Subject: Small round robot vacuum for hard floors

Hello,

We make small household appliances and want to add an entry-level robot vacuum. It is for people in flats with smooth floors who want dust, hair and crumbs kept down between proper cleanings. We plan 100,000 a year.

The body should be no more than 270 mm across and 80 mm high, so that it gets under beds and sideboards, and the whole thing no more than 1.1 kg. Tile edges and strips of 3 mm must not foul anything rigid underneath. It should travel at 0.1 to 0.2 m/s, clean a band at least 150 mm wide in one pass, and reach at least 15 mm beyond the body on one side, for skirtings.

There is no app, no map and no remote control: one button starts and stops it. It must turn away from walls and chair legs by itself. How it does so is up to you.

The rating is 3.7 V and 8 W, with 1.15 hours of running on a charge. It charges from our existing 5 V adaptor, which has a 5.5 x 2.1 mm barrel plug, and it must not run while plugged in. IEC 60335-2-2 applies; a motor stalled by hair or a rug fringe must not overheat.

The user empties the dirt by hand without tools, and it should hold 150 ml. Whatever wears or clogs on the underside must come off by hand too. The battery may need a screwdriver.

We have our own toolroom, moulding, stamping, die casting, painting, welding and assembly lines. Our regional suppliers cover turned and headed parts, castings, springs, rubber, foam, textiles, motors, electronics and packaging.

Please send us a proposal with your reasoning, and tell us plainly where it falls short.

Regards,
Product management, floor care

## Design

**What the floor and the wall ask for**

The robot weighs 0.99 kg, or 9.7 N, and about half of that stands on the driven wheels. Rolling takes little force. The hard case is a wall: the robot must stop pushing and leave in another direction, with nobody watching.

Running for 1.15 h on one 3.7 V cell sets the electrical budget. The fan draws 1.1 A and the travel motor 0.4 A, so 1.5 A x 1.15 h = 1.73 Ah. A 1.8 Ah cell would cover that only while it is new, so I take one of 2.6 Ah in the same size.

**Letting the wall do the steering**

The usual answer is two driven wheels with a motor each, a sprung bumper with switches, and a controller. It steers on purpose, but needs a second motor and gearbox, two drivers and a moving front shell. Nothing in the brief uses that control.

I choose one motor and a turret. Two wheels share one axle in a cage that can swivel about the upright shaft driving them. While the wheels can roll, the shaft turns the axle. When a wall stops them, the pinion can't turn the axle's crown gear, and carries the cage round with it until the robot can leave. The motor stays in the body, so no wire crosses the swivel. The price is a random path.

**Fitting the fan under a 76 mm roof**

An upright fan wheel loses. At 62.6 mm across it doesn't fit between the belly at 14 mm and the inside of the shell at about 72 mm. So the fan lies flat over the dust tray. From the floor up come the tray floor at 14 mm, the filter at 30, the vanes from 34.5, the tray's roof at 52 and the motor's end at 71.3. The motor sinks into a cup in the fan cover; standing on the cover's top at 64 mm it would end at 84.7.

The turret takes the front and the board the rear. The cell lies diagonally at the front left, in a bay 71.4 x 19.8 mm. Three AA cells side by side would need about 44 x 51 mm there.

**Getting dirt to a narrow mouth**

A roller brush across the belly would need its own drive and take the tray's space. One side brush of 62 mm radius does the gathering. It turns anticlockwise seen from above, so its leading tufts sweep toward the centre line, and it overlaps the mouth by 12 mm. A round belt on 12 and 20 mm pulleys drives it from the turret's shaft at 100 rpm, and can slip if the tufts tangle.

I estimate 2 l/s of air. The duct is 16.5 x 12.5 mm, which gives 10 m/s; the 16 x 16.5 mm chimney gives 8 m/s. The chimney ends 18 mm above the tray's floor, so litter stays in without a flap. A rubber lip behind the mouth ends 0.1 mm above the floor.

**Torque at the turret**

The motor turns at 7,500 rpm under load. Stages of 3, 4, 3.75 and 2 to 1 give 90 to 1, so the 36 mm wheels turn at 83 rpm: 0.16 m/s.

At the upright shaft the motor gives 1.04 mN m x 45 x 0.8 = 37 mN m rated, and 125 mN m stalled. The turret swings once one tyre slips. With wheels of 18 mm radius on a 41.6 mm track, the shaft torque is (μ x 4.85 N / 2) / (1/18 + 1/41.6): 21 mN m at μ = 0.7 and 30 at μ = 1. The brush adds about 7. The grippy floor therefore uses up the rating, and friction at the thrust washer and across the tyres' width comes on top. For those moments the motor slows and draws on its stall torque.

The cage's neck runs 15 mm long in the gear case with 0.1 mm of play a side, and a nylon washer takes the weight. The tyres' corners sweep a radius of 32.4 mm inside a well of 34.2.

**Materials and moulds**

At 100,000 a year, moulds suit nearly every plastic piece. Walls are mostly 2 to 3 mm, with about 1° of draft, and 0.6° on ribs and bores. Housings are ABS. Acetal serves most of what slides: the motor's and the turret's pinion, the middle gear, cage, spindle, trailing wheels and gear lid. The crown gears and the output gear are PA6, so each mesh pairs two different plastics. Tyres and cloth pads are TPE.

Shaft and axle are cold-headed steel, 4 mm in their bearings. The knurled seats step down to 3 mm for wheels, pinion and output gear, and to 2.4 mm for the pulley; the axle's gear sits on the full 4 mm. Each hub stops on a shoulder or a collar, and no knurl is dragged through a bearing. The scraper is a cut EPDM extrusion; gasket, cushion, filter cloth and label are die cut.

**One cell, two motors, no controller**

The board holds a charger, one MOSFET for both motors and a resettable fuse for each branch. The travel motor's fuse trips at 1 A against 1.3 A stalled, the fan's at 3 A against 4 A. The button's switch and the charging socket's break contact lie in series in the MOSFET's gate line, so either one stops both motors, and the switch carries only 1 mA. Cell and fan have 22 AWG leads; travel motor and switch have 24 AWG.

Motors, cell, switch, socket, plugs, belt, tufts, pins, washer and screws are bought. All the thread-forming screws are one size, 2.6 x 8 mm.

**Building it and opening it again**

The gear case is built first. The turret's neck goes up into it, and the output gear, lid and pulley follow while the cage is still open, so that the shaft's foot can stand on an anvil. Then the axle and cap go in. The drive unit, brush spindle, belt, board and fan go into the chassis from above or below, then the cell. The shell closes it with six screws from below.

In use, two tabs under the tray are pressed inward to let it out. Each latch hangs from the tray's rim, so the load pulls almost along it and friction keeps the barb in. The barb's face rises 15° toward the tip, because the barb dips as it swings in and would otherwise jam on its catch. Filter ring and brush unsnap by hand. One screw opens the battery hatch, and the cell's lead has an in-line connector.

**Check against the brief**

- Body 270 x 80 mm: met, under 242 mm over the front band and 76 mm high.
- Mass 1.1 kg: met, 0.99 kg.
- Rigid parts clear of 3 mm edges: met, 4.1 mm under the brush's centre. Climbing such an edge is to be tested.
- Speed: met, 0.16 m/s.
- Cleaned band 150 mm: met by geometry when it runs straight ahead, 166 mm from the brush's outer tips to the mouth's far end. A turret left at an angle sends the robot on a curve, where the band is to be tested.
- Reach 15 mm: to be tested. The tufts stand 17 mm past the front band, on the right side only, but drag on the floor bends them back, and they may have to be longer.
- Turning away by itself: to be tested, above all in corners and at chair legs; the motor has the torque to swing the turret.
- 3.7 V, 8 W: met running, at 5.6 W. Starting draws 4.8 A for a moment, which is above 8 W.
- 1.15 h: met by calculation, and to be tested at the real mean current. The 2.6 Ah cell gives 2.6 / 1.5 = 1.73 h when new, and at 80% of its capacity still 2.08 / 1.5 = 1.39 h. A 1.8 Ah cell would give 1.8 / 1.5 = 1.2 h when new, and miss it once aged. The price is a longer charge.
- One button: met, a latching switch for both motors.
- Adaptor, and no running on charge: met for 5 V and the 5.5 x 2.1 mm plug, which opens the break contact. The charger takes 0.6 A; please confirm that your adaptor gives it.
- Stalled motors and IEC 60335-2-2: to be tested. On a cell down to 3 V the stalled travel motor draws 1.3 x 3 / 3.7 = 1.05 A, and less when warm, so its 1 A fuse may not trip. Both motors' fuses must be sized anew first.
- 150 ml: met by calculation. The filter lies 16 mm above the tray's floor, and at 11 ml per mm the litter reaches it at 176 ml; the chimney's lip is 2 mm higher still. With the filter 6 mm lower the robot would be 70 mm high, but from about 110 ml the litter would reach the filter and suction would fall.
- Emptying by hand: met, with about 2.5 N on each tab.
- Whatever wears or clogs underneath off by hand: missed in part. Filter and brush come off, but the rubber lip is behind three screws, the turret's axle is behind two, and the trailing wheels run on pressed-in pins. The lip's holder and the turret's cap need snaps that fingers can release, and the wheel pins seats that they pull out of. Their bite and the force that frees them have still to be worked out, and how well they hold over edges has to be tested.
- 100,000 a year: the processes suit it; not costed.

One weak spot I accept: the left side of the path is not swept. Two stay open. Heavy grit is picked up only in part, because air slows at the open mouth; the flow there has to be worked out, and pick-up of dust, hair and crumbs tested. And a wedged turret puts the full stall torque on small plastic teeth until the fuse trips: 125 mN m / 4 mm = 31 N on the turret's pinion, over 1.5 mm of tooth. With a form factor of 0.3 that is 31 / (1.5 x 0.8 x 0.3) = 86 MPa, above acetal's yield of about 65, so wider teeth or a slipping clutch must come before release.

The model that follows doesn't yet contain the snaps, the pull-out seats, the wider teeth or clutch, or the newly sized fuses. They hold up its release, and all but the fuses alter moulds.

design.py (build123d, millimetres) builds the pieces and their assembly, and ends with product, the parts list, where each made piece names the folder of its shop programs. Its other words: bodies: what moves as one, the first standing still; joins: how the copies of a body hold; joints: a tree, each at 0 in the pose drawn; after: joints that move first; holds_by: the pair that keeps a setting, or hand, or load; lifted: off the floor for this move; stops: copies that meet at the end of a range; couples: gears, screws, belts and cables; rolls: how it runs on the floor; cables: drawn only; order: each copy with the way it comes from, and how far; show: about six seconds of the product at work; comes_out: pulls right out; along: threaded on before the wire is fixed; bends: pressed aside as the other moves; in_place: wound, tied or threaded where it sits; limbs: a latch, tab or flap that bends as part of its piece; yearly: how many are made in a year; spec: the ratings, loads, sizes and flows of such a product; turn: leaves its place by turning; drives: what moves each axis. Part 1 of 3:

FILE: design.py
"""Round sweeping robot: bump-and-go turret, one side brush, suction fan and dust tray.

The front is -y and the robot's left +x. Upright pieces keep their height above the floor as z.
"""
import functools
from math import acos, atan2, cos, degrees, hypot, pi, radians, sin, sqrt, tan

from build123d import *


def polar(r, angle, about=(0, 0)):
    return (about[0] + r * cos(radians(angle)), about[1] + r * sin(radians(angle)))


def both_sides(*places):
    return [(side * x, y) for x, y in places for side in (1, -1)]


def at(place, z=0, turn=0):
    return Location((*place, z), (0, 0, turn))


# ---- moulding practice
WALL, THIN, RIB = 3, 2, 1.4
DRAFT, FINE = 1, 0.6  # degrees: walls; ribs, bosses and bores
SEAM_GAP, FLOAT = 0.2, 0.2  # round covers; end float of what turns
SCREW_D, SCREW_L, SCREW_HEAD = 2.6, 8, 4.9  # thread-forming pan head, one size throughout
PILOT_D, PILOT_LAND, CLEAR_D, LOOSE_D, BOSS_D, SCREW_WELL_D = 2.1, 6.2, 2.9, 3.2, 5.8, 6.2
PIN_D, PIN_L, PIN_BORE = 2, 16, 2.15  # ISO 2338 pins
SHAFT_D, SHAFT_BORE, SEAT_D, TIP_D, ROD_LEAD, SEAT_L = 4, 4.2, 3, 2.4, 0.3, 7  # journals; knurled seats step down, so that no knurl passes through another fit
PRESS, MOTOR_PRESS = 0.05, 0.02  # interference under the knurls, whose raised teeth are left off
TYRE_STRETCH, TYRE_KEY_H, TYRE_KEY_W = 0.025, 0.8, 2.4  # a rib round the rim lies in a groove of the tyre

# ---- body
RADIUS, HEIGHT = 120, 76
BELLY, SEAM = 14, 23
DECK = BELLY + WALL
SHOULDER, RIDGE, VALLEY = (118.4, 67.3), (112, 72.5), (101.5, 68.8)  # radius, height
DOME_R = (VALLEY[0] ** 2 + (HEIGHT - VALLEY[1]) ** 2) / (2 * (HEIGHT - VALLEY[1]))
GROOVE_W, GROOVE_X, GROOVE_FLOOR = 12, 108.8, 64.5
SCOOP_R, SCOOP_Z = 11, 69.2
LENS_R, LENS_FRONT, LENS_ARC, LENS_T, LENS_PROUD = 101.7, 42.5, 180, 2, 0.3
LENS_PEGS, PEG_D, PEG_L, PEG_LEAD, PEG_BOSS_D = [(0, 88), *both_sides((52, 64))], 2.4, 5.5, 0.4, 5.6
BUTTON, BUTTON_D, BUTTON_PROUD, BUTTON_SEAT, BUTTON_TRAVEL = (0, -49), 16.2, 1, 69.6, 2
BUTTON_GAP, BUTTON_LEAD, BUTTON_WAIST = 0.35, 0.7, BUTTON_SEAT + 3  # its bore in the shell
BAND_Z, BAND_H, BAND_T, BAND_END, BAND_POINT = 41.5, 14, 2.2, -15, 6.5
BAND_TABS, TAB_W, TAB_T = (-84, -30, 30, 84), 6, 1.6
CASE_SCREWS = both_sides((44, -98.5), (102, -5), (44, 98.5))
SHELL_CUPS, CUP_H = CASE_SCREWS[:2], 1.8  # on the front posts: they set and clock the shell
RIM_R, RIM_ROUND = 119, 7.5
RIM_LUGS = (25, 50, 130, 155, 195, 225, 255, 285, 310)  # degrees
DECK_RIBS = [((54, -36.5), (54, -102.5)), ((-54, -50), (-54, -102.5)), ((-76, 2), (-76, -14)), ((78, 2), (116, 2)), ((-76, 5), (-116, 5)),
             *[((side * 75, 40), (side * 109, 40)) for side in (1, -1)], *[((side * 49, 86), (side * 78, 86)) for side in (1, -1)]]
WIRE_CLIPS, CLIP_W, WIRE_PITCH = [(66, -12), (66, 30)], 5, 1.6

# ---- tray and its recess
TRAY_X, TRAY_FRONT, TRAY_STEP, TAIL_X, TRAY_REAR = 77, -35.5, 42, 48.5, 86
CEILING = 49  # it leaves 16 mm for litter between the tray's floor and the filter
ROOF = CEILING + WALL
GASKET_T, GASKET_W, GASKET_IN, GASKET_SQUEEZE = 2, 3.1, 1.2, 0.7  # foam on the ceiling, over the tray's rim
TRAY_TOP, TRAY_WALL, TRAY_GAP, TRAY_LIP = CEILING - GASKET_T + GASKET_SQUEEZE, 2.6, 0.5, 1.2
TRAY_BASE = BELLY - 2.5
CATCH_Y, CATCH_W, CATCH_Z, CATCH_OUT, CATCH_BITE, CATCH_PLAY = 22, 9, 30, 1.6, 1.2, 0.15
CATCH_SLOPE = 15  # degrees by which a barb's face rises toward its tip
LATCH_X, LATCH_BACK, LATCH_ROOT, LATCH_TAB_Z, LATCH_TURN = TRAY_X - CATCH_OUT - 0.25, 73.1, TRAY_TOP - 2, 7, 7  # outer and inner face; degrees to let go
CHANNEL_X, CHANNEL_W, CHANNEL_DRAFT, GUIDE_W = 69, 17, 3.2, 2  # each latch hangs in a channel of the tray's side, between two guides
CEILING_MARKS = [((65.5, 1.5), 13, 4), ((-37.5, 69), 3.6, 1.6)]  # place, dimple and pip

# ---- the dirt's way. The mouth lies in the brush's lane, and a duct leads from it past the fan's collar to a chimney
MOUTH_X, MOUTH_Z, SOLE_Z, DUCT_Y, DUCT_TOP = (-26, 30), 8.5, 6.2, (-32.5, -16), 21
CHIMNEY_X, CHIMNEY_TOP, DUCT_WALL = (39, 55), 32, 1.8  # about 2 l/s: 10 m/s in the duct and 8 m/s in the chimney
NOZZLE_SCREWS, NOZZLE_FLANGE, NOZZLE_RAMP = [(-6, -4.5), (34, -4.5), (61.5, -24)], TRAY_BASE - DUCT_WALL, 25
SCRAPER_X, SCRAPER_Y, SCRAPER_Z, SCRAPER_T, BEAD_W, BEAD_H = (-17, MOUTH_X[1]), -13, 0.1, 1, 3, 1.5

# ---- fan
FAN = (0, 15.5)
COLLAR_R, COLLAR_Z, EYE_R, THROAT_R, THROAT_TOP, COLLAR_PIP = 45.6, 31, 32.6, 38, 36.4, (-43.4, 4.5)
RING_R, RING_BORE, RING_Z, RING_T, LUG_W = 41, 35, 30.2, 2, 17
BARB_W, BARB_BITE, BARB_Z, MESH_T = 10, 0.55, COLLAR_Z + WALL + FLOAT, 0.5
IMPELLER_R, IMPELLER_Z, IMPELLER_TOP, VANES, VANE_Z, VANE_T = 31.3, 44, 48, 8, 34.5, 1.2
VANE_LINE = ((16.7, 4), (24.3, -8), (31, -25))  # radius, angle
FAN_MOTOR_D, FAN_MOTOR_L, FAN_MOTOR_Z, FAN_MOTOR_HOLES = 32, 19.5, 50.6, both_sides((8.5, 0))  # 500 size can
SCROLL, SCROLL_R, SCROLL_TOP, DUCT_W = (1.5, -1.5), 47, 62, 28  # from the fan's axis
COVER_TURN, MOTOR_TURN, DUCT_R, DUCT_SHUT, DUCT_FLOOR = 30, -60, 115, 54, ROOF - 2.2  # the outlet runs on as a tube to the shell's wall
FAN_SCREWS = [polar(SCROLL_R + 8, a - COVER_TURN, SCROLL) for a in (0, 120, 180, 300)]
COVER_HOLES = [polar(x, MOTOR_TURN) for x, _ in FAN_MOTOR_HOLES]
EXHAUST_X, EXHAUST_W, EXHAUST_H, EXHAUST_Z = -16, 31, 4, (54, 60)  # slots in the shell's rear wall
VENTS, VENT_W, VENT_L = [(5 * k, 100) for k in range(-4, 5)], 2.6, 16  # they cool the charger

# ---- turret and wheels
TURRET, WELL_R, WELL_LIP = (0, -76), 34.3, 12
WHEEL_D, WHEEL_W, WHEEL_X, TYRE_T, TREAD_RIBS = 36, 13, 14.3, 3.5, 48
AXLE_Z, AXLE_L = WHEEL_D / 2, 55
CAGE_R, CAGE_X, CAGE_Y, CAGE_Z, CAGE_TOP = 19.75, 13.5, 12.1, 12.8, 31
NECK_D, NECK_TOP_D, NECK_L, NECK_PLAY = 8, 7.2, 15, 0.1  # the swivel's bearing; play a side
GEAR_STOP, COLLAR_D, COLLAR_L = 3.4, 5.4, 1.4  # the axle's collar, from its middle
CAP_SCREWS, CAP_KEEL, SPOT_D, SPOT_DEPTH = [(0, 14.5), (0, -14.5)], 5, 5.6, 0.5
WASHER_T = 1.6  # M8 nylon washer
SLEEVE_Z, SLEEVE_TOP = CAGE_TOP + WASHER_T, CAGE_TOP + WASHER_T + NECK_L
ROLLERS, ROLLER_D, ROLLER_W, POD_Z, POD_W, POD_L = both_sides((69, 64.5)), 25, 9, 7, 32, 38
HOOD_X, PIN_SLOT = ROLLER_W / 2 + 1.4, PIN_D - 0.1  # the pins are pressed into straight slots

# ---- gear case, from the turret's axis
PINION, SHIFT, BACKLASH = 10, 0.3, 0.16  # pinions are shifted out and wheels in; backlash in modules
FAST_M, SLOW_M, TURRET_M = 0.5, 0.6, 0.8
CROWN_TEETH, MIDDLE_TEETH, MIDDLE_PINION, OUTPUT_TEETH, AXLE_TEETH = 30, 40, 12, 45, 20
MIDDLE_X = SLOW_M * (MIDDLE_PINION + OUTPUT_TEETH) / 2
CROWN_X = MIDDLE_X + FAST_M * (PINION + MIDDLE_TEETH) / 2
CASE_Z, CASE_FLOOR, CASE_TOP, CASE_Y, CASE_R = 38, 40, 52, 12.2, SLOW_M * OUTPUT_TEETH / 2 + 1.3
MOTOR_X, MOTOR_L, MOTOR_D, MOTOR_H = CROWN_X + 13.5, 25, 20, 15  # 130 size can
MOTOR_Z, MOTOR_TAG_Y, MOTOR_TAG_Z = CASE_FLOOR + MOTOR_H / 2, 7, 2.5
GEAR_PINS, TUB_END = [(MIDDLE_X, 0), (CROWN_X, 0)], MOTOR_X + MOTOR_L + 0.1
HUB_FOOT, FAST_Z, SLOW_Z, PIN_Z = 41.5, 45.9, 48.2, 39
CROWN_TOP, OUTPUT_Z, OUTPUT_HUB_D = SLOW_Z + 0.3, (SLOW_Z + 0.5, CASE_TOP - 0.4), 6.8
LID_TOP, LID_BOSS = CASE_TOP + THIN, 0.9
LID_SCREWS = [(-2, -18.6), (18, 16.2), (53, 16.2), (53, -16.2)]
CASE_LEGS, LEG_Z, LEG_TOP = [polar(43, a) for a in (40, 180, 320)], 26, 50
PINION_TOP = CAGE_TOP - THIN - FLOAT
SHAFT_Z = PINION_TOP - 4.4
SWITCH_W, SWITCH_Z, SWITCH_H, PLUNGER_D, PLUNGER_TOP = 12, 56, 10, 4.5, BUTTON_SEAT - 1.2
SWITCH_TAGS, SWITCH_TAG_H, SPIGOT, SPIGOT_TOP = [(7.5, 3), (7.5, -3)], 4.7, (3, 2), PLUNGER_TOP + 3  # the usual 3 x 2 stem for a cap

# ---- side brush
BRUSH, BRUSH_R, BRUSH_POSE, TUFTS = (-76, -37), 62, 12, 8
BRUSH_BAY_R, BRUSH_BAY_Z, BRUSH_NOTCH_R = 23, 18.5, 40.2
HUB_R, HUB_RIM_R, HUB_Z, HUB_FACE, TUFT_Z, TUFT_W, TUFT_H = 16.5, 19.3, 4.5, 6, 7.6, 4.6, 2.8
TUFT_SLANT, TUFT_KNEE = 18, HUB_R - 1.1  # degrees below level, from this radius outward
STEM_W, STEM_TOP, SPINDLE_Z, HUB_WINDOWS, HUB_WINDOW_R = 5, 22, 13, 4, 10.2
SLIT_W, SLIT_Z, HOOK_W, HOOK_X, HOOK_Z = 2.2, 10.5, 2.6, 3, 19.6  # the stem's two sprung legs
JOURNAL_D, TOP_JOURNAL_D, SQUARE_W, SPINDLE_TOP = 10, 7.6, 5.2, 57.2
BELT_Z, BELT_D, DRIVE_PULLEY_D, BRUSH_PULLEY_D, PULLEY_W = 57.3, 1.8, 12, 20, 5.4
PULLEY_Z, PULLEY_TOP = BELT_Z - PULLEY_W / 2, BELT_Z + PULLEY_W / 2
TOWER_TOP = PULLEY_Z - FLOAT
JOURNAL_Z, PULLEY_SEAT, SPINDLE_WEB = TOWER_TOP - 3, SPINDLE_TOP + 1.5, SPINDLE_TOP - SCREW_L - 2
SPINDLE_COLLAR = (BRUSH_BAY_Z - FLOAT - 1.6, BRUSH_BAY_Z - FLOAT)

# ---- battery, pads, label, board
BAY, BAY_TURN, BAY_L, BAY_W, BAY_TOP = (84.8, -41.4), 64, 71.4, 19.8, 35.5  # 18650 cell with protection, to 18.8 x 70
HATCH_T, HATCH_LEDGE, HATCH_SCREW, TONGUES, TONGUE_W = 1.6, 1, (0.4, -16), (-24, 24), 6
CELL_D, CELL_L, CUSHION_T, LEAD_HOLE = 18.6, 69, 2, (28.5, 0)
COUPLER_X, COUPLER_L, COUPLER_W, COUPLER_H, COUPLER_PITCH = 9, 24.7, 11, 7.5, 3  # Micro-Fit 3.0, 3-way, on the bay's roof
PAD_CORNERS = [(88.5, 10), (109.5, 10), (105, 35), (88.5, 35)]
PAD_Y, PAD_GAP, PAD_SCOOP_X, PAD_SCOOP_R, DIMPLE_PITCH = 22.5, 0.5, 103, 17, 3
PAD_DEPTH, PAD_SQUEEZE, PAD_RIB_W = 4.5, 0.25, 2.6  # the pocket's draft adds to the squeeze
LABEL, LABEL_W, LABEL_L, LABEL_T = (47.5, -50.8), 28, 21, 0.2
BOARD_Y, BOARD_X, BOARD_R, BOARD_Z, BOARD_T = 90, 37, 115, 23.4, 1.6
BOARD_SCREWS, BOARD_RESTS = both_sides((28, 104)), [*both_sides((34, 92.5)), (-8, 112)]
JACK, JACK_AXIS, LAMP, LAMP_AXIS = (0, 102), 6.5, (-13, 109), 2  # pin 1; height over the board
JACK_LEGS = [(0, 0), (0, 6), (-4.7, 3)]  # tip, sleeve and break contact of a PJ-102AH
JST = {"PH": (2, 3.9, 4.5, 6, 8), "XH": (2.5, 4.9, 5.75, 7, 9.8), "VH": (3.96, 3.9, 8.5, 9.4, 16.5)}  # pitch, length beyond the pins, width, height of header and of plug
PLUGS = {"fan": ((16.5, 96), "VH", 2), "travel": ((8.6, 110.4), "XH", 2), "switch": ((18.6, 109.2), "PH", 2), "cell": ((26, 96), "VH", 3)}  # pin 1, series, ways
BOARD_TOP = BOARD_Z + BOARD_T


# ---------------------------------------------------------------- sketches and features
def section(*points, plane=Plane.XZ):
    with BuildSketch(plane) as s:
        Polygon(*points, align=None)
    return s.sketch


def discs(d, *places):
    with BuildSketch() as s:
        with Locations(*places or [(0, 0)]):
            Circle(d / 2)
    return s.sketch


def oblong(w, l, *places, r=0, turn=0):
    with BuildSketch() as s:
        with Locations(*places or [(0, 0)]):
            RectangleRounded(w, l, r, rotation=turn) if r else Rectangle(w, l, rotation=turn)
    return s.sketch


def bars(w, *lines):
    """Strips of width w, each from one point to another."""
    with BuildSketch() as s:
        for (x0, y0), (x1, y1) in lines:
            with Locations(((x0 + x1) / 2, (y0 + y1) / 2)):
                Rectangle(hypot(x1 - x0, y1 - y0), w, rotation=degrees(atan2(y1 - y0, x1 - x0)))
    return s.sketch


def drafted(sketch, z0, z1, draft=DRAFT, mode=Mode.ADD):
    """Extrudes a sketch from height z0 to z1, narrowing on the way by the draft."""
    way = Vector(0, 0, z1 - z0)
    solids = [Solid.extrude(face, way) for face in (Pos(0, 0, z0) * sketch).faces()]
    if draft:
        sides = lambda solid: [f for f in solid.faces() if f.bounding_box().size.Z > way.length / 2]
        solids = [s.draft(sides(s), Plane((0, 0, z0), z_dir=way), draft) for s in solids]
    add(solids, mode=mode)


def sink(sketch, z0, z1, draft=FINE):
    drafted(sketch, z0, z1, draft, Mode.SUBTRACT)


def pilot_pins(places, z0, z1):
    """Cored holes for the thread-forming screws: a lead-in at z0, a straight land for the thread, and draft beyond it."""
    way, beyond, r = (1 if z1 > z0 else -1), abs(z1 - z0) - PILOT_LAND, PILOT_D / 2
    profile = [(0, z0), (CLEAR_D / 2, z0), (r, z0 + 0.4 * way), (r, z0 + PILOT_LAND * way), (r - beyond * tan(radians(DRAFT)), z1), (0, z1)]
    with BuildPart() as p:
        with Locations(*[at(place) for place in places]):
            add(Solid.revolve(section(*profile).face(), 360, Axis.Z))
    return p.part


def pilot_holes(places, z0, z1):
    add(pilot_pins(places, z0, z1), mode=Mode.SUBTRACT)


def spur_outline(module, teeth, shift, turn=0):
    """Involute teeth of 20 degrees, one of them centred on the angle turn."""
    pitch, pressure = module * teeth / 2, radians(20)
    base, root, tip = pitch * cos(pressure), pitch + module * (shift - 1.25), pitch + module * (shift + 0.95)
    involute = lambda r: tan(acos(base / r)) - acos(base / r)
    half = lambda r: degrees((pi / 2 + 2 * shift * tan(pressure) - BACKLASH / 2) / teeth + involute(pitch) - involute(max(r, base)))
    foot = root if root > base - 0.1 else base
    with BuildLine() as tooth:
        for side in (-1, 1):
            ThreePointArc(*(polar(r, side * half(r)) for r in (foot, (foot + tip) / 2, tip)))
            if foot > root:
                Line(polar(root, side * half(foot)), polar(foot, side * half(foot)))
        Line(polar(tip, -half(tip)), polar(tip, half(tip)))
        Line(polar(root, half(foot)), polar(root, 360 / teeth - half(foot)))
    with BuildSketch() as s:
        make_face([edge.rotate(Axis.Z, turn + k * 360 / teeth) for k in range(teeth) for edge in tooth.edges()])
    return s.sketch


def crown_root(module):
    """From the pinion's axis to the root of a crown gear."""
    return module * (PINION / 2 + SHIFT + 1.25)


def crown_teeth(module, teeth, pinion_z, way, turn):
    """Face teeth conjugate to a pinion whose axis lies at pinion_z; way is the side of it on which they stand."""
    pressure, base = radians(20), module * PINION / 2 * cos(radians(20))
    tip, root = module * (PINION / 2 + SHIFT - 0.85), crown_root(module) + 0.05
    ends = []
    for r in (0.97 * module * teeth / 2, 1.16 * module * teeth / 2):
        rolling = r * PINION / teeth
        angle = acos(base / rolling)
        taken = 2 * rolling * ((pi / 2 + 2 * SHIFT * tan(pressure)) / PINION + tan(pressure) - pressure - tan(angle) + angle)
        half = lambda d: (2 * pi * r / teeth - taken - BACKLASH * module) / 2 + (d - rolling) * tan(angle)
        corners = [(side * half(d), pinion_z + way * d) for side, d in ((-1, root), (1, root), (1, tip), (-1, tip))]
        ends.append(section(*corners, plane=Plane.YZ.offset(r)))
    with BuildPart() as tooth:
        loft(ends, ruled=True)
    with PolarLocations(0, teeth, start_angle=turn):
        add(tooth.part)


# ---------------------------------------------------------------- shell and trim
def wall_r(z):
    """The shell's outer radius at a height."""
    return RADIUS + (SHOULDER[0] - RADIUS) * (z - SEAM) / (SHOULDER[1] - SEAM)


def dome_z(x, y):
    return HEIGHT - DOME_R + sqrt(DOME_R**2 - x * x - y * y)


def shell_section(inset):
    with BuildSketch(Plane.XZ) as s:
        with BuildLine():
            side = Polyline((0, 0), (wall_r(0), 0), SHOULDER, RIDGE, VALLEY)
            mirror(side, Plane.YZ)
            ThreePointArc(VALLEY, (0, HEIGHT), (-VALLEY[0], VALLEY[1]))
        make_face()
        if inset:
            offset(amount=-inset, kind=Kind.INTERSECTION)
        else:
            fillet([v for v in s.vertices() if abs(v.X) > VALLEY[0] + 1 and v.Y > SEAM], 1.5)
        with Locations((0, SEAM)):
            Rectangle(2 * RADIUS, HEIGHT, align=(Align.MIN, Align.MIN), mode=Mode.INTERSECT)
    return s.sketch


def dome_layer(low, high):
    """The section between two spheres that lie so far over the dome."""
    with BuildSketch(Plane.XZ) as s:
        with Locations((0, HEIGHT - DOME_R)):
            Circle(DOME_R + high)
            Circle(DOME_R + low, mode=Mode.SUBTRACT)
        Rectangle(RADIUS, 2 * HEIGHT, align=(Align.MIN, Align.MIN), mode=Mode.INTERSECT)
    return s.sketch


def lens_outline(more=0):
    with BuildSketch() as s:
        Circle(LENS_R + more)
        with Locations((0, LENS_FRONT + LENS_ARC)):
            Circle(LENS_ARC + more, mode=Mode.INTERSECT)
        fillet([v for v in s.vertices() if v.Y > LENS_FRONT + 5], 2 + more)
    return s.sketch


def side_grooves(more, bottom):
    """Takes both side grooves, widened by more, down to the height bottom."""
    for start, end in ((GROOVE_X - more, bottom), (VALLEY[0] - 0.3 - more, GROOVE_FLOOR - more)):
        sink(oblong(30, GROOVE_W + 2 * more, *both_sides((start + 15, 0))), HEIGHT, end, DRAFT)


def finger_scoop(more):
    plane = Plane((0, VALLEY[0] + 1 - more, SCOOP_Z + SCOOP_R), x_dir=(1, 0, 0), z_dir=(0, 1, 0))
    extrude(plane * discs(2 * (SCOOP_R + more)), 20, mode=Mode.SUBTRACT)


def band_windows(gap, out=9):
    """Prisms along y through the front wall, where the band's tabs pass."""
    with BuildPart() as p:
        for x in BAND_TABS:
            y = 10 - sqrt(wall_r(BAND_Z) ** 2 - x * x)
            extrude(Plane.XZ.offset(-y) * oblong(TAB_W + 2 * gap, TAB_T + 2 * gap, (x, BAND_Z)), 10 + out)
    return p.part


def rear_windows(out=1):
    """Prisms along y through the rear wall: for the charging plug, its lamp and the fan's exhaust."""
    with BuildPart() as p:
        for d, x, z in ((11.5, JACK[0], JACK_AXIS), (3.4, LAMP[0], LAMP_AXIS)):
            extrude(Plane.XZ.offset(-RADIUS - out) * discs(d, (x, BOARD_TOP + z)), WALL + 3 + out)
        extrude(Plane.XZ.offset(-RADIUS - out) * oblong(EXHAUST_W, EXHAUST_H, *[(EXHAUST_X, z) for z in EXHAUST_Z], r=1), WALL + 7 + out)
    return p.part


@functools.cache
def make_shell():
    lens_floor = LENS_PROUD - LENS_T
    with BuildPart() as lens_recess:
        drafted(lens_outline(SEAM_GAP), VALLEY[1] - 3, HEIGHT + 2, -DRAFT)
        revolve(dome_layer(lens_floor, 10), Axis.Z, mode=Mode.INTERSECT)
    with BuildPart() as lens_backing:
        drafted(lens_outline(WALL), VALLEY[1] - 6, HEIGHT + 2, -DRAFT)
        revolve(dome_layer(lens_floor - 2.2, 10), Axis.Z, mode=Mode.INTERSECT)
    with BuildPart() as room:
        revolve(shell_section(WALL), Axis.Z)
        side_grooves(THIN, SEAM - 1)
        finger_scoop(WALL)
        add(lens_backing.part, mode=Mode.SUBTRACT)
        sink(discs(BOSS_D + 0.4, *CASE_SCREWS), HEIGHT, ROOF)
        ties = [((x, y), polar(RADIUS, degrees(atan2(y, x)))) for x, y in CASE_SCREWS if abs(y) > GROOVE_W]
        sink(bars(RIB + 0.3, *ties), HEIGHT, ROOF + 2)
        sink(discs(BUTTON_D + 4.6, BUTTON), HEIGHT, BUTTON_SEAT, DRAFT)
        for peg in LENS_PEGS:
            sink(discs(PEG_BOSS_D, peg), HEIGHT, dome_z(*peg) - PEG_L)
    with BuildPart() as p:
        revolve(shell_section(0), Axis.Z)
        side_grooves(0, SEAM + WALL)
        fillet([p.edges().sort_by_distance((side * GROOVE_X, 0, GROOVE_FLOOR))[0] for side in (1, -1)], 2)
        on_groove = [e for e in p.edges() if GROOVE_W / 4 < abs(e.center().Y) < GROOVE_W and e.center().Z > SEAM + WALL + 1]
        fillet([e for e in on_groove if abs(e.center().X) > RIDGE[0] or e.center().Z > VALLEY[1] + 1], 1.1)
        finger_scoop(0)
        add([room.part, lens_recess.part], mode=Mode.SUBTRACT)
        for place in CASE_SCREWS:
            pilot_holes([place], ROOF, VALLEY[1] - 0.8 if abs(place[1]) > GROOVE_W else GROOVE_FLOOR - THIN)
        for end in (BUTTON_SEAT, HEIGHT + 1):
            sink(discs(BUTTON_D + 2 * BUTTON_GAP, BUTTON), BUTTON_WAIST, end, -FINE)
        sink(discs(BUTTON_D + 2 * (BUTTON_GAP + BUTTON_LEAD), BUTTON), BUTTON_SEAT, BUTTON_SEAT + 2 * BUTTON_LEAD, 35)
        sink(discs(PEG_D + 0.3, *LENS_PEGS), HEIGHT, ROOF, 0)
        add([band_windows(SEAM_GAP / 2), rear_windows()], mode=Mode.SUBTRACT)
    return p.part


def make_lens_panel():
    with BuildPart() as p:
        drafted(lens_outline(), VALLEY[1] - 3, HEIGHT + 2, 0)
        revolve(dome_layer(LENS_PROUD - LENS_T, LENS_PROUD), Axis.Z, mode=Mode.INTERSECT)
        for peg in LENS_PEGS:
            tip = dome_z(*peg) - PEG_L
            drafted(discs(PEG_D, peg), dome_z(*peg) - 1, tip + PEG_LEAD, 0)
            drafted(discs(PEG_D, peg), tip + PEG_LEAD, tip, 40)
    return p.part


def make_button():
    top = dome_z(*BUTTON) + BUTTON_PROUD
    face = Plane((0, 0, top), x_dir=(1, 0, 0), z_dir=(0, BUTTON[1], DOME_R))
    with BuildSketch() as symbol:
        Circle(5)
        Circle(4.1, mode=Mode.SUBTRACT)
        Rectangle(4, 6, align=(Align.CENTER, Align.MIN), mode=Mode.SUBTRACT)
        with Locations((0, 3)):
            SlotOverall(6, 0.9, rotation=90)
    with BuildPart() as room:
        drafted(discs(BUTTON_D - 3), BUTTON_SEAT - 1.2, top + 2)
        split(bisect_by=face.offset(-1.6), keep=Keep.BOTTOM)
    with BuildPart() as p:
        drafted(discs(BUTTON_D), BUTTON_SEAT, top + 2, FINE)
        split(bisect_by=face, keep=Keep.BOTTOM)
        fillet(p.faces().sort_by(Axis.Z)[-1].edges(), 0.6)
        drafted(discs(BUTTON_D + 3.5), BUTTON_SEAT, BUTTON_SEAT - 1.2, 0)
        add(room.part, mode=Mode.SUBTRACT)
        # a socket, pressed on the switch's stem as far as its shoulder, sets and clocks the button
        drafted(oblong(SPIGOT[0] + 2.6, SPIGOT[1] + 2.6, r=1), top - 1, PLUNGER_TOP, FINE)
        socket = oblong(SPIGOT[0] - PRESS, SPIGOT[1] - PRESS)
        sink(socket, PLUNGER_TOP, SPIGOT_TOP, 0)
        sink(socket, SPIGOT_TOP, top - 1.6, DRAFT)
        sink(oblong(SPIGOT[0] + 0.6, SPIGOT[1] + 0.6), PLUNGER_TOP, PLUNGER_TOP + 0.4, 45)
        extrude(face * symbol.sketch, -0.3, mode=Mode.SUBTRACT)
    return p.part


def make_band():
    r, low, high = wall_r(BAND_Z), BAND_Z - BAND_H / 2, BAND_Z + BAND_H / 2
    crown = [(r + BAND_T - 0.25, high - 1.4), (r + BAND_T, BAND_Z), (r + BAND_T - 0.1, low + 1.4)]
    with BuildSketch(Plane.XZ) as profile:
        Polygon((wall_r(low), low), (r, BAND_Z), (r + 0.08, high), (r + 0.9, high), *crown, (r + 1.2, low), align=None)
    ends = [(-2 * RADIUS, low - 1), (BAND_END - BAND_POINT * 1.2, low - 1), (BAND_END, BAND_Z - 1.5),
            (BAND_END, BAND_Z + 1.5), (BAND_END - BAND_POINT * 1.2, high + 1), (-2 * RADIUS, high + 1)]
    with BuildPart() as tabs:
        drafted(discs(2 * r + 2), low, high, 0)
        sink(discs(2 * (r - WALL - 1)), low, high, 0)
        add(band_windows(0), mode=Mode.INTERSECT)
    with BuildPart() as p:
        revolve(profile.sketch, Axis.Z)
        extrude(section(*ends, plane=Plane.YZ), 2 * RADIUS, both=True, mode=Mode.INTERSECT)
        add(tabs.part)
    return p.part


# ---------------------------------------------------------------- chassis and what closes it
def dish_section(inset, top=SEAM):
    with BuildSketch(Plane.XZ) as s:
        Polygon((0, BELLY + inset), (RIM_R - inset - 0.2, BELLY + inset), (RIM_R - inset, SEAM), (RIM_R - inset, top + 1), (0, top + 1), align=None)
        fillet(s.vertices().group_by(Axis.Y)[0].sort_by(Axis.X)[-1], RIM_ROUND - inset)
        Rectangle(2 * RADIUS, top, align=(Align.MIN, Align.MIN), mode=Mode.INTERSECT)
    return s.sketch


def recess_outline(more=0):
    """The tray's recess: stepped in round the trailing wheels, and notched for the brush."""
    x, tail, front, step, rear = TRAY_X + more, TAIL_X + more, TRAY_FRONT - more, TRAY_STEP + more, TRAY_REAR + more
    with BuildSketch() as s:
        Polygon((-x, front), (x, front), (x, step), (tail, step), (tail, rear), (-tail, rear), (-tail, step), (-x, step), align=None)
        with Locations(BRUSH):
            Circle(BRUSH_NOTCH_R - more, mode=Mode.SUBTRACT)
        rounds = [((x, front), 20 + more)]  # rounder beside the battery's bay
        rounds += [((-x, BRUSH[1] + BRUSH_NOTCH_R), 7 + more), ((BRUSH[0] + BRUSH_NOTCH_R, front), 7 + more)]
        for corner, r in (((x, step), 9 + more), ((tail, step), 18.5 - more), ((tail, rear), 6 + more)):
            rounds += [(place, r) for place in both_sides(corner)]
        for place, r in rounds:
            fillet(s.vertices().sort_by_distance((*place, 0))[0], r)
    return s.sketch


def hatch_outline(more=0):
    edge, ear = -BAY_W / 2 - HATCH_LEDGE - more, 3.8 + more
    with BuildSketch() as s:
        with Locations((0, -HATCH_LEDGE / 2)):
            Rectangle(BAY_L + 2 * more, BAY_W + HATCH_LEDGE + 2 * more)
        fillet(s.vertices().group_by(Axis.X)[-1].sort_by(Axis.Y)[-1], 2 + more)
        with Locations((HATCH_SCREW[0], HATCH_SCREW[1] + 3)):
            SlotCenterToCenter(6, 2 * ear, rotation=90)
        fillet([s.vertices().sort_by_distance((HATCH_SCREW[0] + side * ear, edge, 0))[0] for side in (1, -1)], 2.5 - more)
    return s.sketch


def pad_outline(side, more=0):
    with BuildSketch() as s:
        Polygon(*[(side * x, y) for x, y in PAD_CORNERS][::side], align=None)
        fillet(s.vertices(), 3.5)
        if more:
            offset(amount=more)
    return s.sketch


def tongue_cores():
    """The slots in the bay's wall that take the hatch's tongues, open to the top."""
    with BuildPart() as p:
        drafted(oblong(TONGUE_W + 3.2, 7, *[(x, BAY_W / 2 + 1.6) for x in TONGUES]), BAY_TOP + 3, DECK, 3)
    return p.part


def catch_window(side, out=1):
    """The window over a tray catch, as a prism along x."""
    with BuildPart() as p:
        extrude(Plane.YZ.offset(side * (TRAY_X - CATCH_OUT - 1)) * oblong(CATCH_W + 3, 5, (CATCH_Y, CATCH_Z + 2.5)), side * (CATCH_OUT + 1 + WALL + out))
    return p.part


def wheel_hood(more):
    axle, r = ROLLER_D / 2, ROLLER_D / 2 + 1 + more
    with BuildSketch(Plane.YZ) as arch:
        with BuildLine():
            top = ThreePointArc((r - 0.04, axle + 1), (0, axle + r), (0.04 - r, axle + 1))
            Polyline(top @ 1, (-r - 0.08, POD_Z), (r + 0.08, POD_Z), top @ 0)
        make_face()
    with BuildPart() as p:
        drafted(oblong(2 * (HOOD_X + more), 2 * POD_L), POD_Z, axle + 2 * r)
        extrude(arch.sketch, POD_W, both=True, mode=Mode.INTERSECT)
    return p.part


def pod_outline(more=0):
    with BuildSketch() as s:
        Circle(POD_L / 2 + more)
        Rectangle(POD_W + 2 * more, 2 * POD_L, mode=Mode.INTERSECT)
        fillet(s.vertices(), 5 + more)
    return s.sketch


def wheel_pods():
    """The trailing wheels' raised housings. Like each group of the chassis below, it gives its plastic and its hollows."""
    axle, seat_x, half = ROLLER_D / 2, PIN_L / 2 + 0.3, PIN_SLOT / 2
    with BuildPart() as pod:
        drafted(pod_outline(), BELLY, POD_Z, 8)
        fillet(pod.faces().sort_by(Axis.Z)[0].edges(), 1)
        add(wheel_hood(THIN))
    with BuildPart() as coring:
        drafted(pod_outline(-1.6), DECK + 0.5, POD_Z + 2, 8)
        sink(oblong(2 * (HOOD_X + THIN + 0.1), POD_L), POD_Z, DECK + 1, DRAFT)
        sink(oblong(2 * (seat_x + 1.6), PIN_D + 5), POD_Z, DECK + 1, DRAFT)
    with BuildSketch(Plane.YZ) as slot:
        Polygon((-1.6, POD_Z), (1.6, POD_Z), (half, axle - 1.5), (half, axle), (-half, axle), (-half, axle - 1.5), align=None)
        with Locations((0, axle)):
            Circle(half)
    with BuildPart() as room:
        drafted(oblong(2 * seat_x, 6), POD_Z, DECK)
        extrude(slot.sketch, POD_W, both=True, mode=Mode.INTERSECT)
        drafted(oblong(2 * seat_x + 0.6, 11, r=2.5), POD_Z, POD_Z + 0.7, 20)
        add([wheel_hood(0), coring.part])
    return [at(place) * pod.part for place in ROLLERS], [at(place) * room.part for place in ROLLERS]


def tray_recess():
    """The tray's recess, with the fan's collar hanging into it and the fan cover's bosses on its roof."""
    floor, seat, screws = COLLAR_Z + WALL, RING_Z + RING_T, [tuple((ON_COVER * Pos(*screw)).position)[:2] for screw in FAN_SCREWS]
    with BuildPart() as body:
        drafted(recess_outline(WALL), BELLY, ROOF)
        drafted(discs(BOSS_D, *screws), ROOF, SCROLL_TOP, FINE)
        drafted(oblong(THIN, 4, *[(x + side * (CLIP_W + THIN) / 2, y) for x, y in WIRE_CLIPS for side in (1, -1)], r=0.5), ROOF, ROOF + 6, FINE)
    with BuildSketch() as barb_windows:
        Circle(THROAT_R)
        Circle(RING_BORE + 0.3, mode=Mode.SUBTRACT)
        Rectangle(BARB_W + 0.6, 2 * COLLAR_R, mode=Mode.INTERSECT)
    with BuildPart() as throat:
        # its lip closes in to the vanes' tips, and keeps the fan's air from turning back
        revolve(section((0, COLLAR_Z), (RING_R + SEAM_GAP, COLLAR_Z), (RING_R + SEAM_GAP, seat), (EYE_R, seat),
                        (EYE_R, floor), (COLLAR_R - 2.2, floor), (COLLAR_R - 1.85, ROOF), (0, ROOF)), Axis.Z)
        drafted(oblong(LUG_W + 1, 2 * COLLAR_R + 4), COLLAR_Z, seat, 0)
        drafted(barb_windows.sketch, seat, floor, 0)
        drafted(discs(1.5, COLLAR_PIP), COLLAR_Z, COLLAR_Z + 1, 5)
    with BuildPart() as room:
        drafted(recess_outline(), BELLY, CEILING)
        fillet(room.faces().sort_by(Axis.Z)[-1].edges(), 0.6)
        sink(discs(2 * COLLAR_R, FAN), COLLAR_Z, CEILING + 1, -DRAFT)
        add(at(FAN) * throat.part)
        for place, dimple, pip in CEILING_MARKS:
            drafted(discs(dimple, place), CEILING, CEILING + 0.4, 45)
            sink(discs(pip, place), CEILING + 0.4, CEILING + 0.1, 20)
    return [body.part], [room.part, pilot_pins(screws, SCROLL_TOP, ROOF - 0.5)]


def turret_well():
    legs = [(TURRET[0] + x, TURRET[1] + y) for x, y in CASE_LEGS]
    with BuildPart() as body:
        drafted(discs(2 * (WELL_R + 2.2), TURRET), BELLY, CASE_Z - FLOAT, FINE)
        drafted(discs(2 * (WELL_R + 1.3), TURRET), BELLY, WELL_LIP)
        sink(oblong(2 * WELL_R, 1.6, (0, TRAY_FRONT - WALL - 0.8)), DECK, CASE_Z, -FINE)  # room for the mould's steel
        drafted(discs(BOSS_D, *legs), BELLY, LEG_Z, FINE)
        drafted(bars(RIB + 0.2, *[(TURRET, leg) for leg in legs]), BELLY, LEG_Z - 1, FINE)
    with BuildPart() as room:
        drafted(discs(2 * WELL_R, TURRET), WELL_LIP, CASE_Z, FINE)
    return [body.part], [room.part, pilot_pins(legs, LEG_Z, DECK)]


def brush_tower():
    with BuildPart() as body:
        drafted(discs(2 * (BRUSH_BAY_R + WALL)), BELLY, BRUSH_BAY_Z + WALL)
        drafted(discs(JOURNAL_D + 5.2), BRUSH_BAY_Z, TOWER_TOP, DRAFT)
        drafted(bars(RIB + 0.3, *[((0, 0), polar(BRUSH_BAY_R - 3, a)) for a in range(60, 360, 90)]), BRUSH_BAY_Z, BRUSH_BAY_Z + 10, FINE)
    with BuildPart() as room:
        drafted(discs(2 * BRUSH_BAY_R), BELLY, BRUSH_BAY_Z)
        drafted(discs(JOURNAL_D + 0.25), BRUSH_BAY_Z, JOURNAL_Z, FINE)
        drafted(discs(TOP_JOURNAL_D + 0.2), JOURNAL_Z, TOWER_TOP, 0)
    return [at(BRUSH) * body.part], [at(BRUSH) * room.part]


def battery_bay():
    with BuildPart() as body:
        drafted(oblong(BAY_L + 4, BAY_W + 4, r=2), BELLY, BAY_TOP + THIN, FINE)
        drafted(oblong(11, 11, (HATCH_SCREW[0], HATCH_SCREW[1] + 1.5), r=3), BELLY + 0.5, DECK + 1)
        drafted(discs(BOSS_D, HATCH_SCREW), DECK, BELLY + SCREW_L + 3, FINE)
    with BuildPart() as room:
        drafted(oblong(BAY_L, BAY_W, r=2), BELLY + HATCH_T, BAY_TOP, FINE)
        drafted(hatch_outline(), BELLY, BELLY + HATCH_T, 0)
        drafted(oblong(52, 5, (HATCH_SCREW[0], -BAY_W / 2 - HATCH_LEDGE - 0.3), r=2), BELLY - 0.1, BELLY + 0.6, 45)  # a relief for the fingernail
        drafted(oblong(COUPLER_H + 4, COUPLER_W + 2.5, LEAD_HOLE, r=2), BAY_TOP - 1, BAY_TOP + THIN, 0)
        add([tongue_cores(), pilot_pins([HATCH_SCREW], BELLY + HATCH_T, BELLY + SCREW_L + 1.5)])
    return [ON_BAY * body.part], [ON_BAY * room.part]


def pad_pocket(side):
    """A cloth pad's pocket, with a scoop for the finger on its outer side."""
    scoop = Plane((side * PAD_SCOOP_X, PAD_Y, BELLY + 3 - PAD_SCOOP_R), x_dir=(0, 1, 0), z_dir=(side, 0, 0))
    with BuildPart() as body:
        drafted(pad_outline(side, THIN), BELLY, BELLY + PAD_DEPTH + THIN)
        extrude(scoop * discs(2 * (PAD_SCOOP_R + WALL)), 20)
        revolve(dish_section(0.5, SEAM + 3), Axis.Z, mode=Mode.INTERSECT)
    with BuildPart() as room:
        drafted(pad_outline(side), BELLY, BELLY + PAD_DEPTH)
        extrude(scoop * discs(2 * PAD_SCOOP_R), 20)
    return [body.part], [room.part]


def deck_fittings():
    """Screw wells, the board's posts, the cooling slots, stiffening ribs and the lugs that centre the shell."""
    lugs = [(polar(RIM_R - 6, a), polar(RADIUS - WALL - 0.3, a)) for a in RIM_LUGS]
    with BuildPart() as ribs:
        drafted(bars(RIB + 0.2, *lugs), BELLY, SEAM + 2.5, FINE)
        revolve(section((RADIUS - WALL, SEAM + 0.5), (RADIUS - WALL, SEAM + 3), (RADIUS - WALL - 2, SEAM + 3)), Axis.Z, mode=Mode.SUBTRACT)  # their lead-in
        drafted(bars(RIB + 0.2, *DECK_RIBS), BELLY, DECK + 5, FINE)
        drafted(discs(SCREW_WELL_D + 3.6, *[screw for screw in CASE_SCREWS if screw not in SHELL_CUPS]), BELLY, ROOF, FINE)
        drafted(discs(SCREW_WELL_D + 3.6, *SHELL_CUPS), BELLY, ROOF + CUP_H, FINE)
        drafted(discs(BOSS_D, *BOARD_SCREWS), BELLY, BOARD_Z, FINE)
        drafted(discs(3, *BOARD_RESTS), BELLY, BOARD_Z, FINE)
        revolve(dish_section(0.5, ROOF + 2 * CUP_H), Axis.Z, mode=Mode.INTERSECT)
    with BuildPart() as room:
        drafted(discs(SCREW_WELL_D, *CASE_SCREWS), BELLY - 1, ROOF - THIN, FINE)
        drafted(discs(LOOSE_D, *CASE_SCREWS), ROOF - THIN, ROOF, 0)
        drafted(discs(BOSS_D + 0.3, *SHELL_CUPS), ROOF, ROOF + CUP_H, -DRAFT)
        drafted(discs(BOSS_D + 1.5, *SHELL_CUPS), ROOF + CUP_H, ROOF + CUP_H / 2, 40)
        drafted(oblong(VENT_W, VENT_L, *VENTS, r=1), BELLY, DECK, 0)
    return [ribs.part], [room.part, pilot_pins(BOARD_SCREWS, BOARD_Z, DECK - 0.5)]


def tray_catches():
    # each catch runs on above its window as a rib
    barb = [(TRAY_X + 1, BELLY + 3), (TRAY_X, BELLY + 3), (TRAY_X - CATCH_OUT + 0.2, BELLY + 6), (TRAY_X - CATCH_OUT, CATCH_Z),
            (TRAY_X - CATCH_OUT - 0.25, CEILING + 1), (TRAY_X + 1, CEILING + 1)]
    with BuildPart() as p:
        extrude(section(*barb, plane=Plane.XZ.offset(-CATCH_Y)), CATCH_W, both=True)
        drafted(oblong(10, CATCH_W, (TRAY_X, CATCH_Y)), BELLY, ROOF, -FINE, Mode.INTERSECT)
        mirror(about=Plane.YZ)
    return p.part


@functools.cache
def make_chassis():
    groups = [tray_recess(), turret_well(), brush_tower(), battery_bay(), wheel_pods(), pad_pocket(1), pad_pocket(-1), deck_fittings()]
    with BuildPart() as p:
        revolve(dish_section(0), Axis.Z)
        revolve(dish_section(WALL, SEAM + 1), Axis.Z, mode=Mode.SUBTRACT)
        add([body for bodies, _ in groups for body in bodies])
        add([room for _, rooms in groups for room in rooms], mode=Mode.SUBTRACT)
        add(tray_catches())
        add([catch_window(1), catch_window(-1)], mode=Mode.SUBTRACT)
    return p.part


def make_hatch():
    edge = BAY_W / 2 - SEAM_GAP
    tongue = [(edge - 1.3, BELLY + 1), (edge, BELLY + 1), (edge, DECK + 0.05), (edge + 2.2, DECK + 0.05), (edge + 2.2, DECK + 1.3), (edge - 1.3, DECK + 1.3)]
    with BuildPart() as p:
        drafted(hatch_outline(-SEAM_GAP), BELLY, BELLY + HATCH_T, 0)
        for x in TONGUES:
            extrude(section(*tongue, plane=Plane.YZ.offset(x)), TONGUE_W / 2, both=True)
        sink(discs(CLEAR_D, HATCH_SCREW), BELLY, DECK, 0)
        sink(discs(SPOT_D, HATCH_SCREW), BELLY, BELLY + SPOT_DEPTH, 5)
    return p.part


def pad_ribs(side):
    """Where a rib presses on the pocket: a stretch at both ends of each of the pad's walls."""
    walls = pad_outline(side, -PAD_GAP).edges().filter_by(GeomType.LINE)
    return [[tuple(wall @ ((start + along) / wall.length))[:2] for along in (0, PAD_RIB_W)] for wall in walls for start in (0.3, wall.length - PAD_RIB_W - 0.3)]


def make_cloth_pad(side):
    """A soft plug, held by its straight, flat-faced ribs."""
    # the edge of a wiping cloth is pinched beside it
    face = BELLY - 0.4
    dimples = [(side * (PAD_CORNERS[0][0] + 4.3 + i * DIMPLE_PITCH), PAD_Y + (j - 3) * DIMPLE_PITCH) for i, rows in enumerate((7, 7, 7, 7, 4)) for j in range(rows)]
    ribs = bars(2 * (PAD_GAP + PAD_SQUEEZE), *pad_ribs(side))
    with BuildPart() as p:
        drafted(pad_outline(side, -PAD_GAP), face, BELLY + PAD_DEPTH)
        drafted(ribs, face, BELLY + PAD_DEPTH - 0.6, 0)
        drafted(ribs, BELLY + PAD_DEPTH - 0.6, BELLY + PAD_DEPTH, 35)
        sink(pad_outline(side, -2.5), BELLY + PAD_DEPTH, face + 2.3, DRAFT)
        sink(pad_outline(side, -2), face, face + 0.3, 0)
        sink(discs(1, *dimples), face + 0.3, face + 0.6, 30)
    return p.part


def make_left_pad():
    return make_cloth_pad(1)


def make_right_pad():
    return make_cloth_pad(-1)


def make_label():
    with BuildPart() as p:
        extrude(oblong(LABEL_W, LABEL_L, r=1), LABEL_T)
    return p.part


def make_cell_cushion():
    with BuildPart() as p:
        extrude(oblong(40, 12, r=2), CUSHION_T)
    return p.part


# ---------------------------------------------------------------- tray
def round_channels(more, grow):
    """The recess's outline, widened by more, and led round each latch's channel at the distance grow."""
    with BuildSketch() as s:
        add(recess_outline(more))
        with Locations(*both_sides((CHANNEL_X + 10, CATCH_Y))):
            RectangleRounded(2 * (10 + grow), CHANNEL_W + 2 * grow, 2.5 + grow, mode=Mode.SUBTRACT)
    return s.sketch


def latch_channel():
    """The channel in the tray's left side."""
    with BuildPart() as p:
        drafted(oblong(11, CHANNEL_W, (CHANNEL_X + 5.5, CATCH_Y), r=2.5), TRAY_BASE, TRAY_TOP, CHANNEL_DRAFT)
    return p.part


def barb_seat(x):
    """The height of a barb's face. The barb dips as it swings in, and the slope keeps its play over the catch's edge."""
    return CATCH_Z + CATCH_PLAY + (x - TRAY_X + CATCH_OUT) * tan(radians(CATCH_SLOPE))

def latch_face():
    """The outer face of a latch, from the tip of its barb over the lead-in to the tray's rim."""
    tip = TRAY_X - CATCH_OUT + CATCH_BITE
    seat = barb_seat(tip)
    return [(tip, seat), (tip, seat + 0.6), (LATCH_X - 0.5, seat + 4), (LATCH_BACK + 0.75, TRAY_TOP)]


def spanning(x, y, more=0, r=0):
    """A rectangle between two values of x and two of y, grown by more."""
    return oblong(x[1] - x[0] + 2 * more, y[1] - y[0] + 2 * more, (sum(x) / 2, sum(y) / 2), r=r + more)


def make_tray():
    """Each latch hangs from the rim, so that the tray's load can't cam its barb out. About 2.5 N on its tab lets it go."""
    duct_x = (MOUTH_X[0], CHIMNEY_X[1])
    arm = [(LATCH_BACK, LATCH_TAB_Z), (LATCH_X - 0.2, LATCH_TAB_Z), (LATCH_X, barb_seat(LATCH_X)), *latch_face(),
           (CHANNEL_X, TRAY_TOP), (CHANNEL_X, LATCH_ROOT), (LATCH_BACK - 0.95, LATCH_ROOT), (LATCH_BACK - 0.35, LATCH_ROOT - 0.6)]
    with BuildPart() as latch:
        extrude(section(*arm, plane=Plane.XZ.offset(-CATCH_Y)), CATCH_W, both=True)
        drafted(oblong(20, CATCH_W + 0.6, (LATCH_X, CATCH_Y)), TRAY_TOP, LATCH_TAB_Z, FINE, Mode.INTERSECT)
        fillet(latch.faces().sort_by(Axis.Z)[0].edges().sort_by(Edge.length)[:2], 2)
    guides = [(TRAY_X - CATCH_PLAY - 1, CATCH_Y + end * (CHANNEL_W / 2 + GUIDE_W)) for end in (1, -1)]
    with BuildPart() as p:
        drafted(recess_outline(TRAY_LIP), BELLY, TRAY_BASE, 0)
        fillet(p.faces().sort_by(Axis.Z)[0].edges(), 1)
        drafted(recess_outline(-TRAY_GAP), BELLY, TRAY_TOP)
        drafted(oblong(2, GUIDE_W, *both_sides(*guides)), BELLY, TRAY_TOP - 3)
        sink(round_channels(-TRAY_GAP - TRAY_WALL, 1.7), BELLY, TRAY_TOP, -FINE)
        add([latch_channel(), latch_channel().mirror(Plane.YZ)], mode=Mode.SUBTRACT)
        add([latch.part, latch.part.mirror(Plane.YZ)])
        # the duct, which is open below, its chimney and the nozzle's bosses
        drafted(spanning(duct_x, DUCT_Y, DUCT_WALL + 0.2, 2), BELLY, DUCT_TOP + DUCT_WALL, FINE)
        drafted(spanning(CHIMNEY_X, DUCT_Y, DUCT_WALL + 0.2, 2), BELLY, CHIMNEY_TOP, FINE)
        drafted(discs(BOSS_D, *NOZZLE_SCREWS), BELLY, NOZZLE_FLANGE + SCREW_L + 2.4)
        sink(spanning(duct_x, DUCT_Y, r=2), TRAY_BASE, DUCT_TOP)
        sink(spanning(CHIMNEY_X, DUCT_Y, r=2), TRAY_BASE, CHIMNEY_TOP)
        pilot_holes(NOZZLE_SCREWS, TRAY_BASE, NOZZLE_FLANGE + SCREW_L + 0.9)
    return p.part


def make_nozzle():
    """The duct's floor, ramped all round, with the mouth and the scraper's slot."""
    duct_x, rear = (MOUTH_X[0], CHIMNEY_X[1]), SCRAPER_Y + BEAD_W / 2
    with BuildSketch() as flange:
        add(bars(BOSS_D + 2, *[((x, y), (min(x, CHIMNEY_X[1]), min(y, SCRAPER_Y))) for x, y in NOZZLE_SCREWS]))
        add(discs(BOSS_D + 2, *NOZZLE_SCREWS))
    with BuildPart() as p:
        drafted(spanning(duct_x, (DUCT_Y[0], rear), 3, 2), TRAY_BASE, SOLE_Z, NOZZLE_RAMP)
        drafted(flange.sketch, TRAY_BASE, NOZZLE_FLANGE, 0)
        sink(spanning(duct_x, DUCT_Y, r=2), TRAY_BASE, MOUTH_Z, NOZZLE_RAMP / 2)
        # the way in, from the front and from the brush
        sink(spanning((MOUTH_X[0] - 6, MOUTH_X[1] - 1.5), (DUCT_Y[0] - 6, DUCT_Y[1] - 1.5), r=1), MOUTH_Z, SOLE_Z, -10)
        # the scraper drops in from above, and the tray shuts its bead in
        sink(oblong(SCRAPER_X[1] - SCRAPER_X[0] + 0.6, BEAD_W + 0.3, (sum(SCRAPER_X) / 2, SCRAPER_Y)), TRAY_BASE, TRAY_BASE - BEAD_H - 0.1, 0)
        sink(oblong(SCRAPER_X[1] - SCRAPER_X[0] + 0.4, SCRAPER_T + 0.3, (sum(SCRAPER_X) / 2, SCRAPER_Y)), SOLE_Z, TRAY_BASE - BEAD_H, FINE)
        for coring in ((duct_x[0], SCRAPER_X[0] - 2), (SCRAPER_X[1] + 2, duct_x[1])):
            sink(spanning(coring, (SCRAPER_Y - BEAD_W / 2, rear), r=0.8), TRAY_BASE, MOUTH_Z, 5)
        sink(discs(CLEAR_D, *NOZZLE_SCREWS), TRAY_BASE, NOZZLE_FLANGE, 0)
    return p.part


def scraper_section():
    """An extruded T: a bead, and a lip that thins toward the floor."""
    top = TRAY_BASE - 0.1
    side = [(SCRAPER_T / 4, SCRAPER_Z), (SCRAPER_T / 2, SOLE_Z), (SCRAPER_T / 2, top - BEAD_H), (BEAD_W / 2, top - BEAD_H), (BEAD_W / 2, top)]
    return [*side, *[(-y, z) for y, z in reversed(side)]]


def make_scraper():
    with BuildPart() as p:
        extrude(section(*scraper_section(), plane=Plane.YZ), SCRAPER_X[1] - SCRAPER_X[0], dir=(1, 0, 0))
    return p.part


def make_gasket():
    with BuildPart() as p:
        extrude(round_channels(-GASKET_IN, -1), GASKET_T)
        extrude(round_channels(-GASKET_IN - GASKET_W, GASKET_W - 1), GASKET_T, mode=Mode.SUBTRACT)
    return p.part


# ---------------------------------------------------------------- fan
def make_impeller():
    with BuildSketch() as vane:
        with BuildLine():
            ThreePointArc(*[polar(r, a) for r, a in VANE_LINE])
        trace(line_width=VANE_T + 0.2)
    with BuildSketch() as vanes:
        with PolarLocations(0, VANES):
            add(vane.sketch)
        Circle(IMPELLER_R - 0.2, mode=Mode.INTERSECT)
    with BuildPart() as p:
        drafted(discs(2 * IMPELLER_R), IMPELLER_Z, IMPELLER_Z + THIN, 0)
        drafted(vanes.sketch, IMPELLER_Z, VANE_Z, DRAFT)
        drafted(discs(6.2), IMPELLER_Z, VANE_Z, 4)
        fillet(p.edges().filter_by(GeomType.CIRCLE).filter_by(lambda e: e.radius < 3).sort_by(Axis.Z)[0], 0.8)
        drafted(discs(6), IMPELLER_Z + THIN, IMPELLER_TOP)
        shaft_seat(PIN_D, IMPELLER_TOP, VANE_Z, MOTOR_PRESS)
        sink(discs(6.5, *[polar(22.5, 10.5 + k * 360 / VANES) for k in range(VANES)]), IMPELLER_Z, IMPELLER_Z + 0.15, 0)  # ejector pads
    return p.part


def scroll_outline(more, end):
    with BuildSketch() as s:
        with Locations(SCROLL):
            Circle(SCROLL_R + more)
        with Locations((SCROLL[0] + SCROLL_R - DUCT_W / 2, SCROLL[1])):
            Rectangle(DUCT_W + 2 * more, end - SCROLL[1], align=(Align.CENTER, Align.MIN))
    return s.sketch


def outlet_bore():
    """The inside of the fan's outlet tube, which widens toward its mouth."""
    middle = (SCROLL[0] + SCROLL_R - DUCT_W / 2, (ROOF + SCROLL_TOP) / 2 - 0.15)
    with BuildPart() as p:
        extrude(Plane.XZ.offset(1 - DUCT_SHUT) * oblong(DUCT_W - 0.6, SCROLL_TOP - ROOF - 0.3, middle), -RADIUS / 2 - 10, taper=-FINE)
        sink(scroll_outline(1, DUCT_SHUT), DUCT_FLOOR, SCROLL_TOP + THIN, 3)
    return p.part


def make_fan_cover():
    """Carries the fan motor, and leads the air round a scroll and over the board to the slots in the shell."""
    top, cup, in_body = SCROLL_TOP + THIN, FAN_MOTOR_D + 0.5, ON_COVER.inverse()
    with BuildSketch() as outline:
        add(scroll_outline(2.2, RADIUS))
        add(in_body * discs(2 * DUCT_R), mode=Mode.INTERSECT)
    with BuildSketch() as lid:
        add(outline.sketch)
        add(bars(BOSS_D + 2, *[(SCROLL, screw) for screw in FAN_SCREWS]))
        add(discs(BOSS_D + 2, *FAN_SCREWS))
    with BuildPart() as p:
        drafted(outline.sketch, SCROLL_TOP, DUCT_FLOOR, FINE)
        sink(in_body * oblong(2 * RADIUS, 2 * (TRAY_REAR + WALL)), ROOF, DUCT_FLOOR, 0)  # the tray's roof is its floor up to here
        drafted(lid.sketch, SCROLL_TOP, top, 0)
        sink(scroll_outline(0, DUCT_SHUT), SCROLL_TOP, ROOF, -DRAFT)
        add(outlet_bore(), mode=Mode.SUBTRACT)
        drafted(discs(cup + 4.4), SCROLL_TOP, FAN_MOTOR_Z - THIN)
        sink(discs(cup), FAN_MOTOR_Z, top, -DRAFT)
        sink(discs(6.35), FAN_MOTOR_Z, FAN_MOTOR_Z - THIN, 0)
        sink(discs(CLEAR_D, *COVER_HOLES), FAN_MOTOR_Z, FAN_MOTOR_Z - THIN, 0)
        sink(discs(LOOSE_D, *FAN_SCREWS), SCROLL_TOP, top, 0)
    return p.part


def make_filter_ring():
    """A barb over each lug holds it in the collar. Pressing a lug inward draws the ring oval, and lets it go."""
    seat, spigot, tip = RING_Z + RING_T, THROAT_R - SEAM_GAP, THROAT_R + BARB_BITE
    profile = [(RING_BORE, RING_Z), (RING_R - 2, RING_Z), (RING_R - 1.6, RING_Z + 0.6), (RING_R, RING_Z + 0.6), (RING_R, seat), (RING_BORE, seat)]
    barb = [(spigot - 1.7, seat), (spigot, seat), (spigot, BARB_Z), (tip, BARB_Z), (tip, BARB_Z + 0.4), (spigot - 0.3, THROAT_TOP), (spigot - 1.5, THROAT_TOP)]
    with BuildPart() as barbs:
        revolve(section(*barb), Axis.Z)
        drafted(oblong(BARB_W, 2 * COLLAR_R), seat, THROAT_TOP, DRAFT, Mode.INTERSECT)
    with BuildSketch() as lugs:
        RectangleRounded(LUG_W, 2 * COLLAR_R - 1, 2)
        Circle(RING_R - 2.4, mode=Mode.SUBTRACT)
        with Locations((0, COLLAR_R + 3), (0, -COLLAR_R - 3)):
            Circle(6.4, mode=Mode.SUBTRACT)
        with Locations(*both_sides((RING_R - 0.9, 0))):
            Circle(1)
    with BuildPart() as p:
        revolve(section(*profile), Axis.Z)
        drafted(lugs.sketch, seat, RING_Z, 0)
        add(barbs.part)
    return p.part


def make_filter_mesh():
    # under the ring, where the suction presses it on and it can't reach the vanes
    with BuildPart() as p:
        extrude(discs(2 * (RING_R - 2.5)), MESH_T)
    return p.part


def make_fan_motor():
    with BuildPart() as p:
        drafted(discs(FAN_MOTOR_D), 0, FAN_MOTOR_L, 0)
        chamfer(p.edges().filter_by(GeomType.CIRCLE), 0.6)
        drafted(discs(6.2), 0, -1.7, 0)
        drafted(discs(7), FAN_MOTOR_L, FAN_MOTOR_L + 1.2, 0)
        drafted(oblong(2, 3, *both_sides((5.5, 11))), FAN_MOTOR_L, FAN_MOTOR_L + 1.2, 0)
        sink(discs(PIN_D + 0.04), -2, FAN_MOTOR_L - 2, 0)
        sink(discs(2.5, *FAN_MOTOR_HOLES), 0, 4, 0)
    return p.part


def make_fan_motor_shaft():
    with BuildPart() as p:
        drafted(discs(PIN_D), -15.5, FAN_MOTOR_L - 2.1, 0)
        chamfer(p.edges().filter_by(GeomType.CIRCLE), 0.2)
    return p.part


# ---------------------------------------------------------------- gear case and gears
def tub_outline(more):
    with BuildSketch() as s:
        Circle(CASE_R + more)
        Rectangle(TUB_END + more, 2 * (CASE_Y + more), align=(Align.MIN, Align.CENTER))
        fillet(s.vertices().group_by(Axis.X)[-1], 1 + more)
    return s.sketch


def neck_section(more, low, high):
    """The turret's neck, or with more its bore: a land at each end, and a cone between them."""
    foot, head, lean = NECK_D / 2 + more, NECK_TOP_D / 2 + more, tan(radians(FINE))
    return section((0, low), (foot + (SLEEVE_Z - low) * lean, low), (foot - 3 * lean, SLEEVE_Z + 3), (head + 3 * lean, SLEEVE_TOP - 3),
                   (head - (high - SLEEVE_TOP) * lean, high), (0, high))
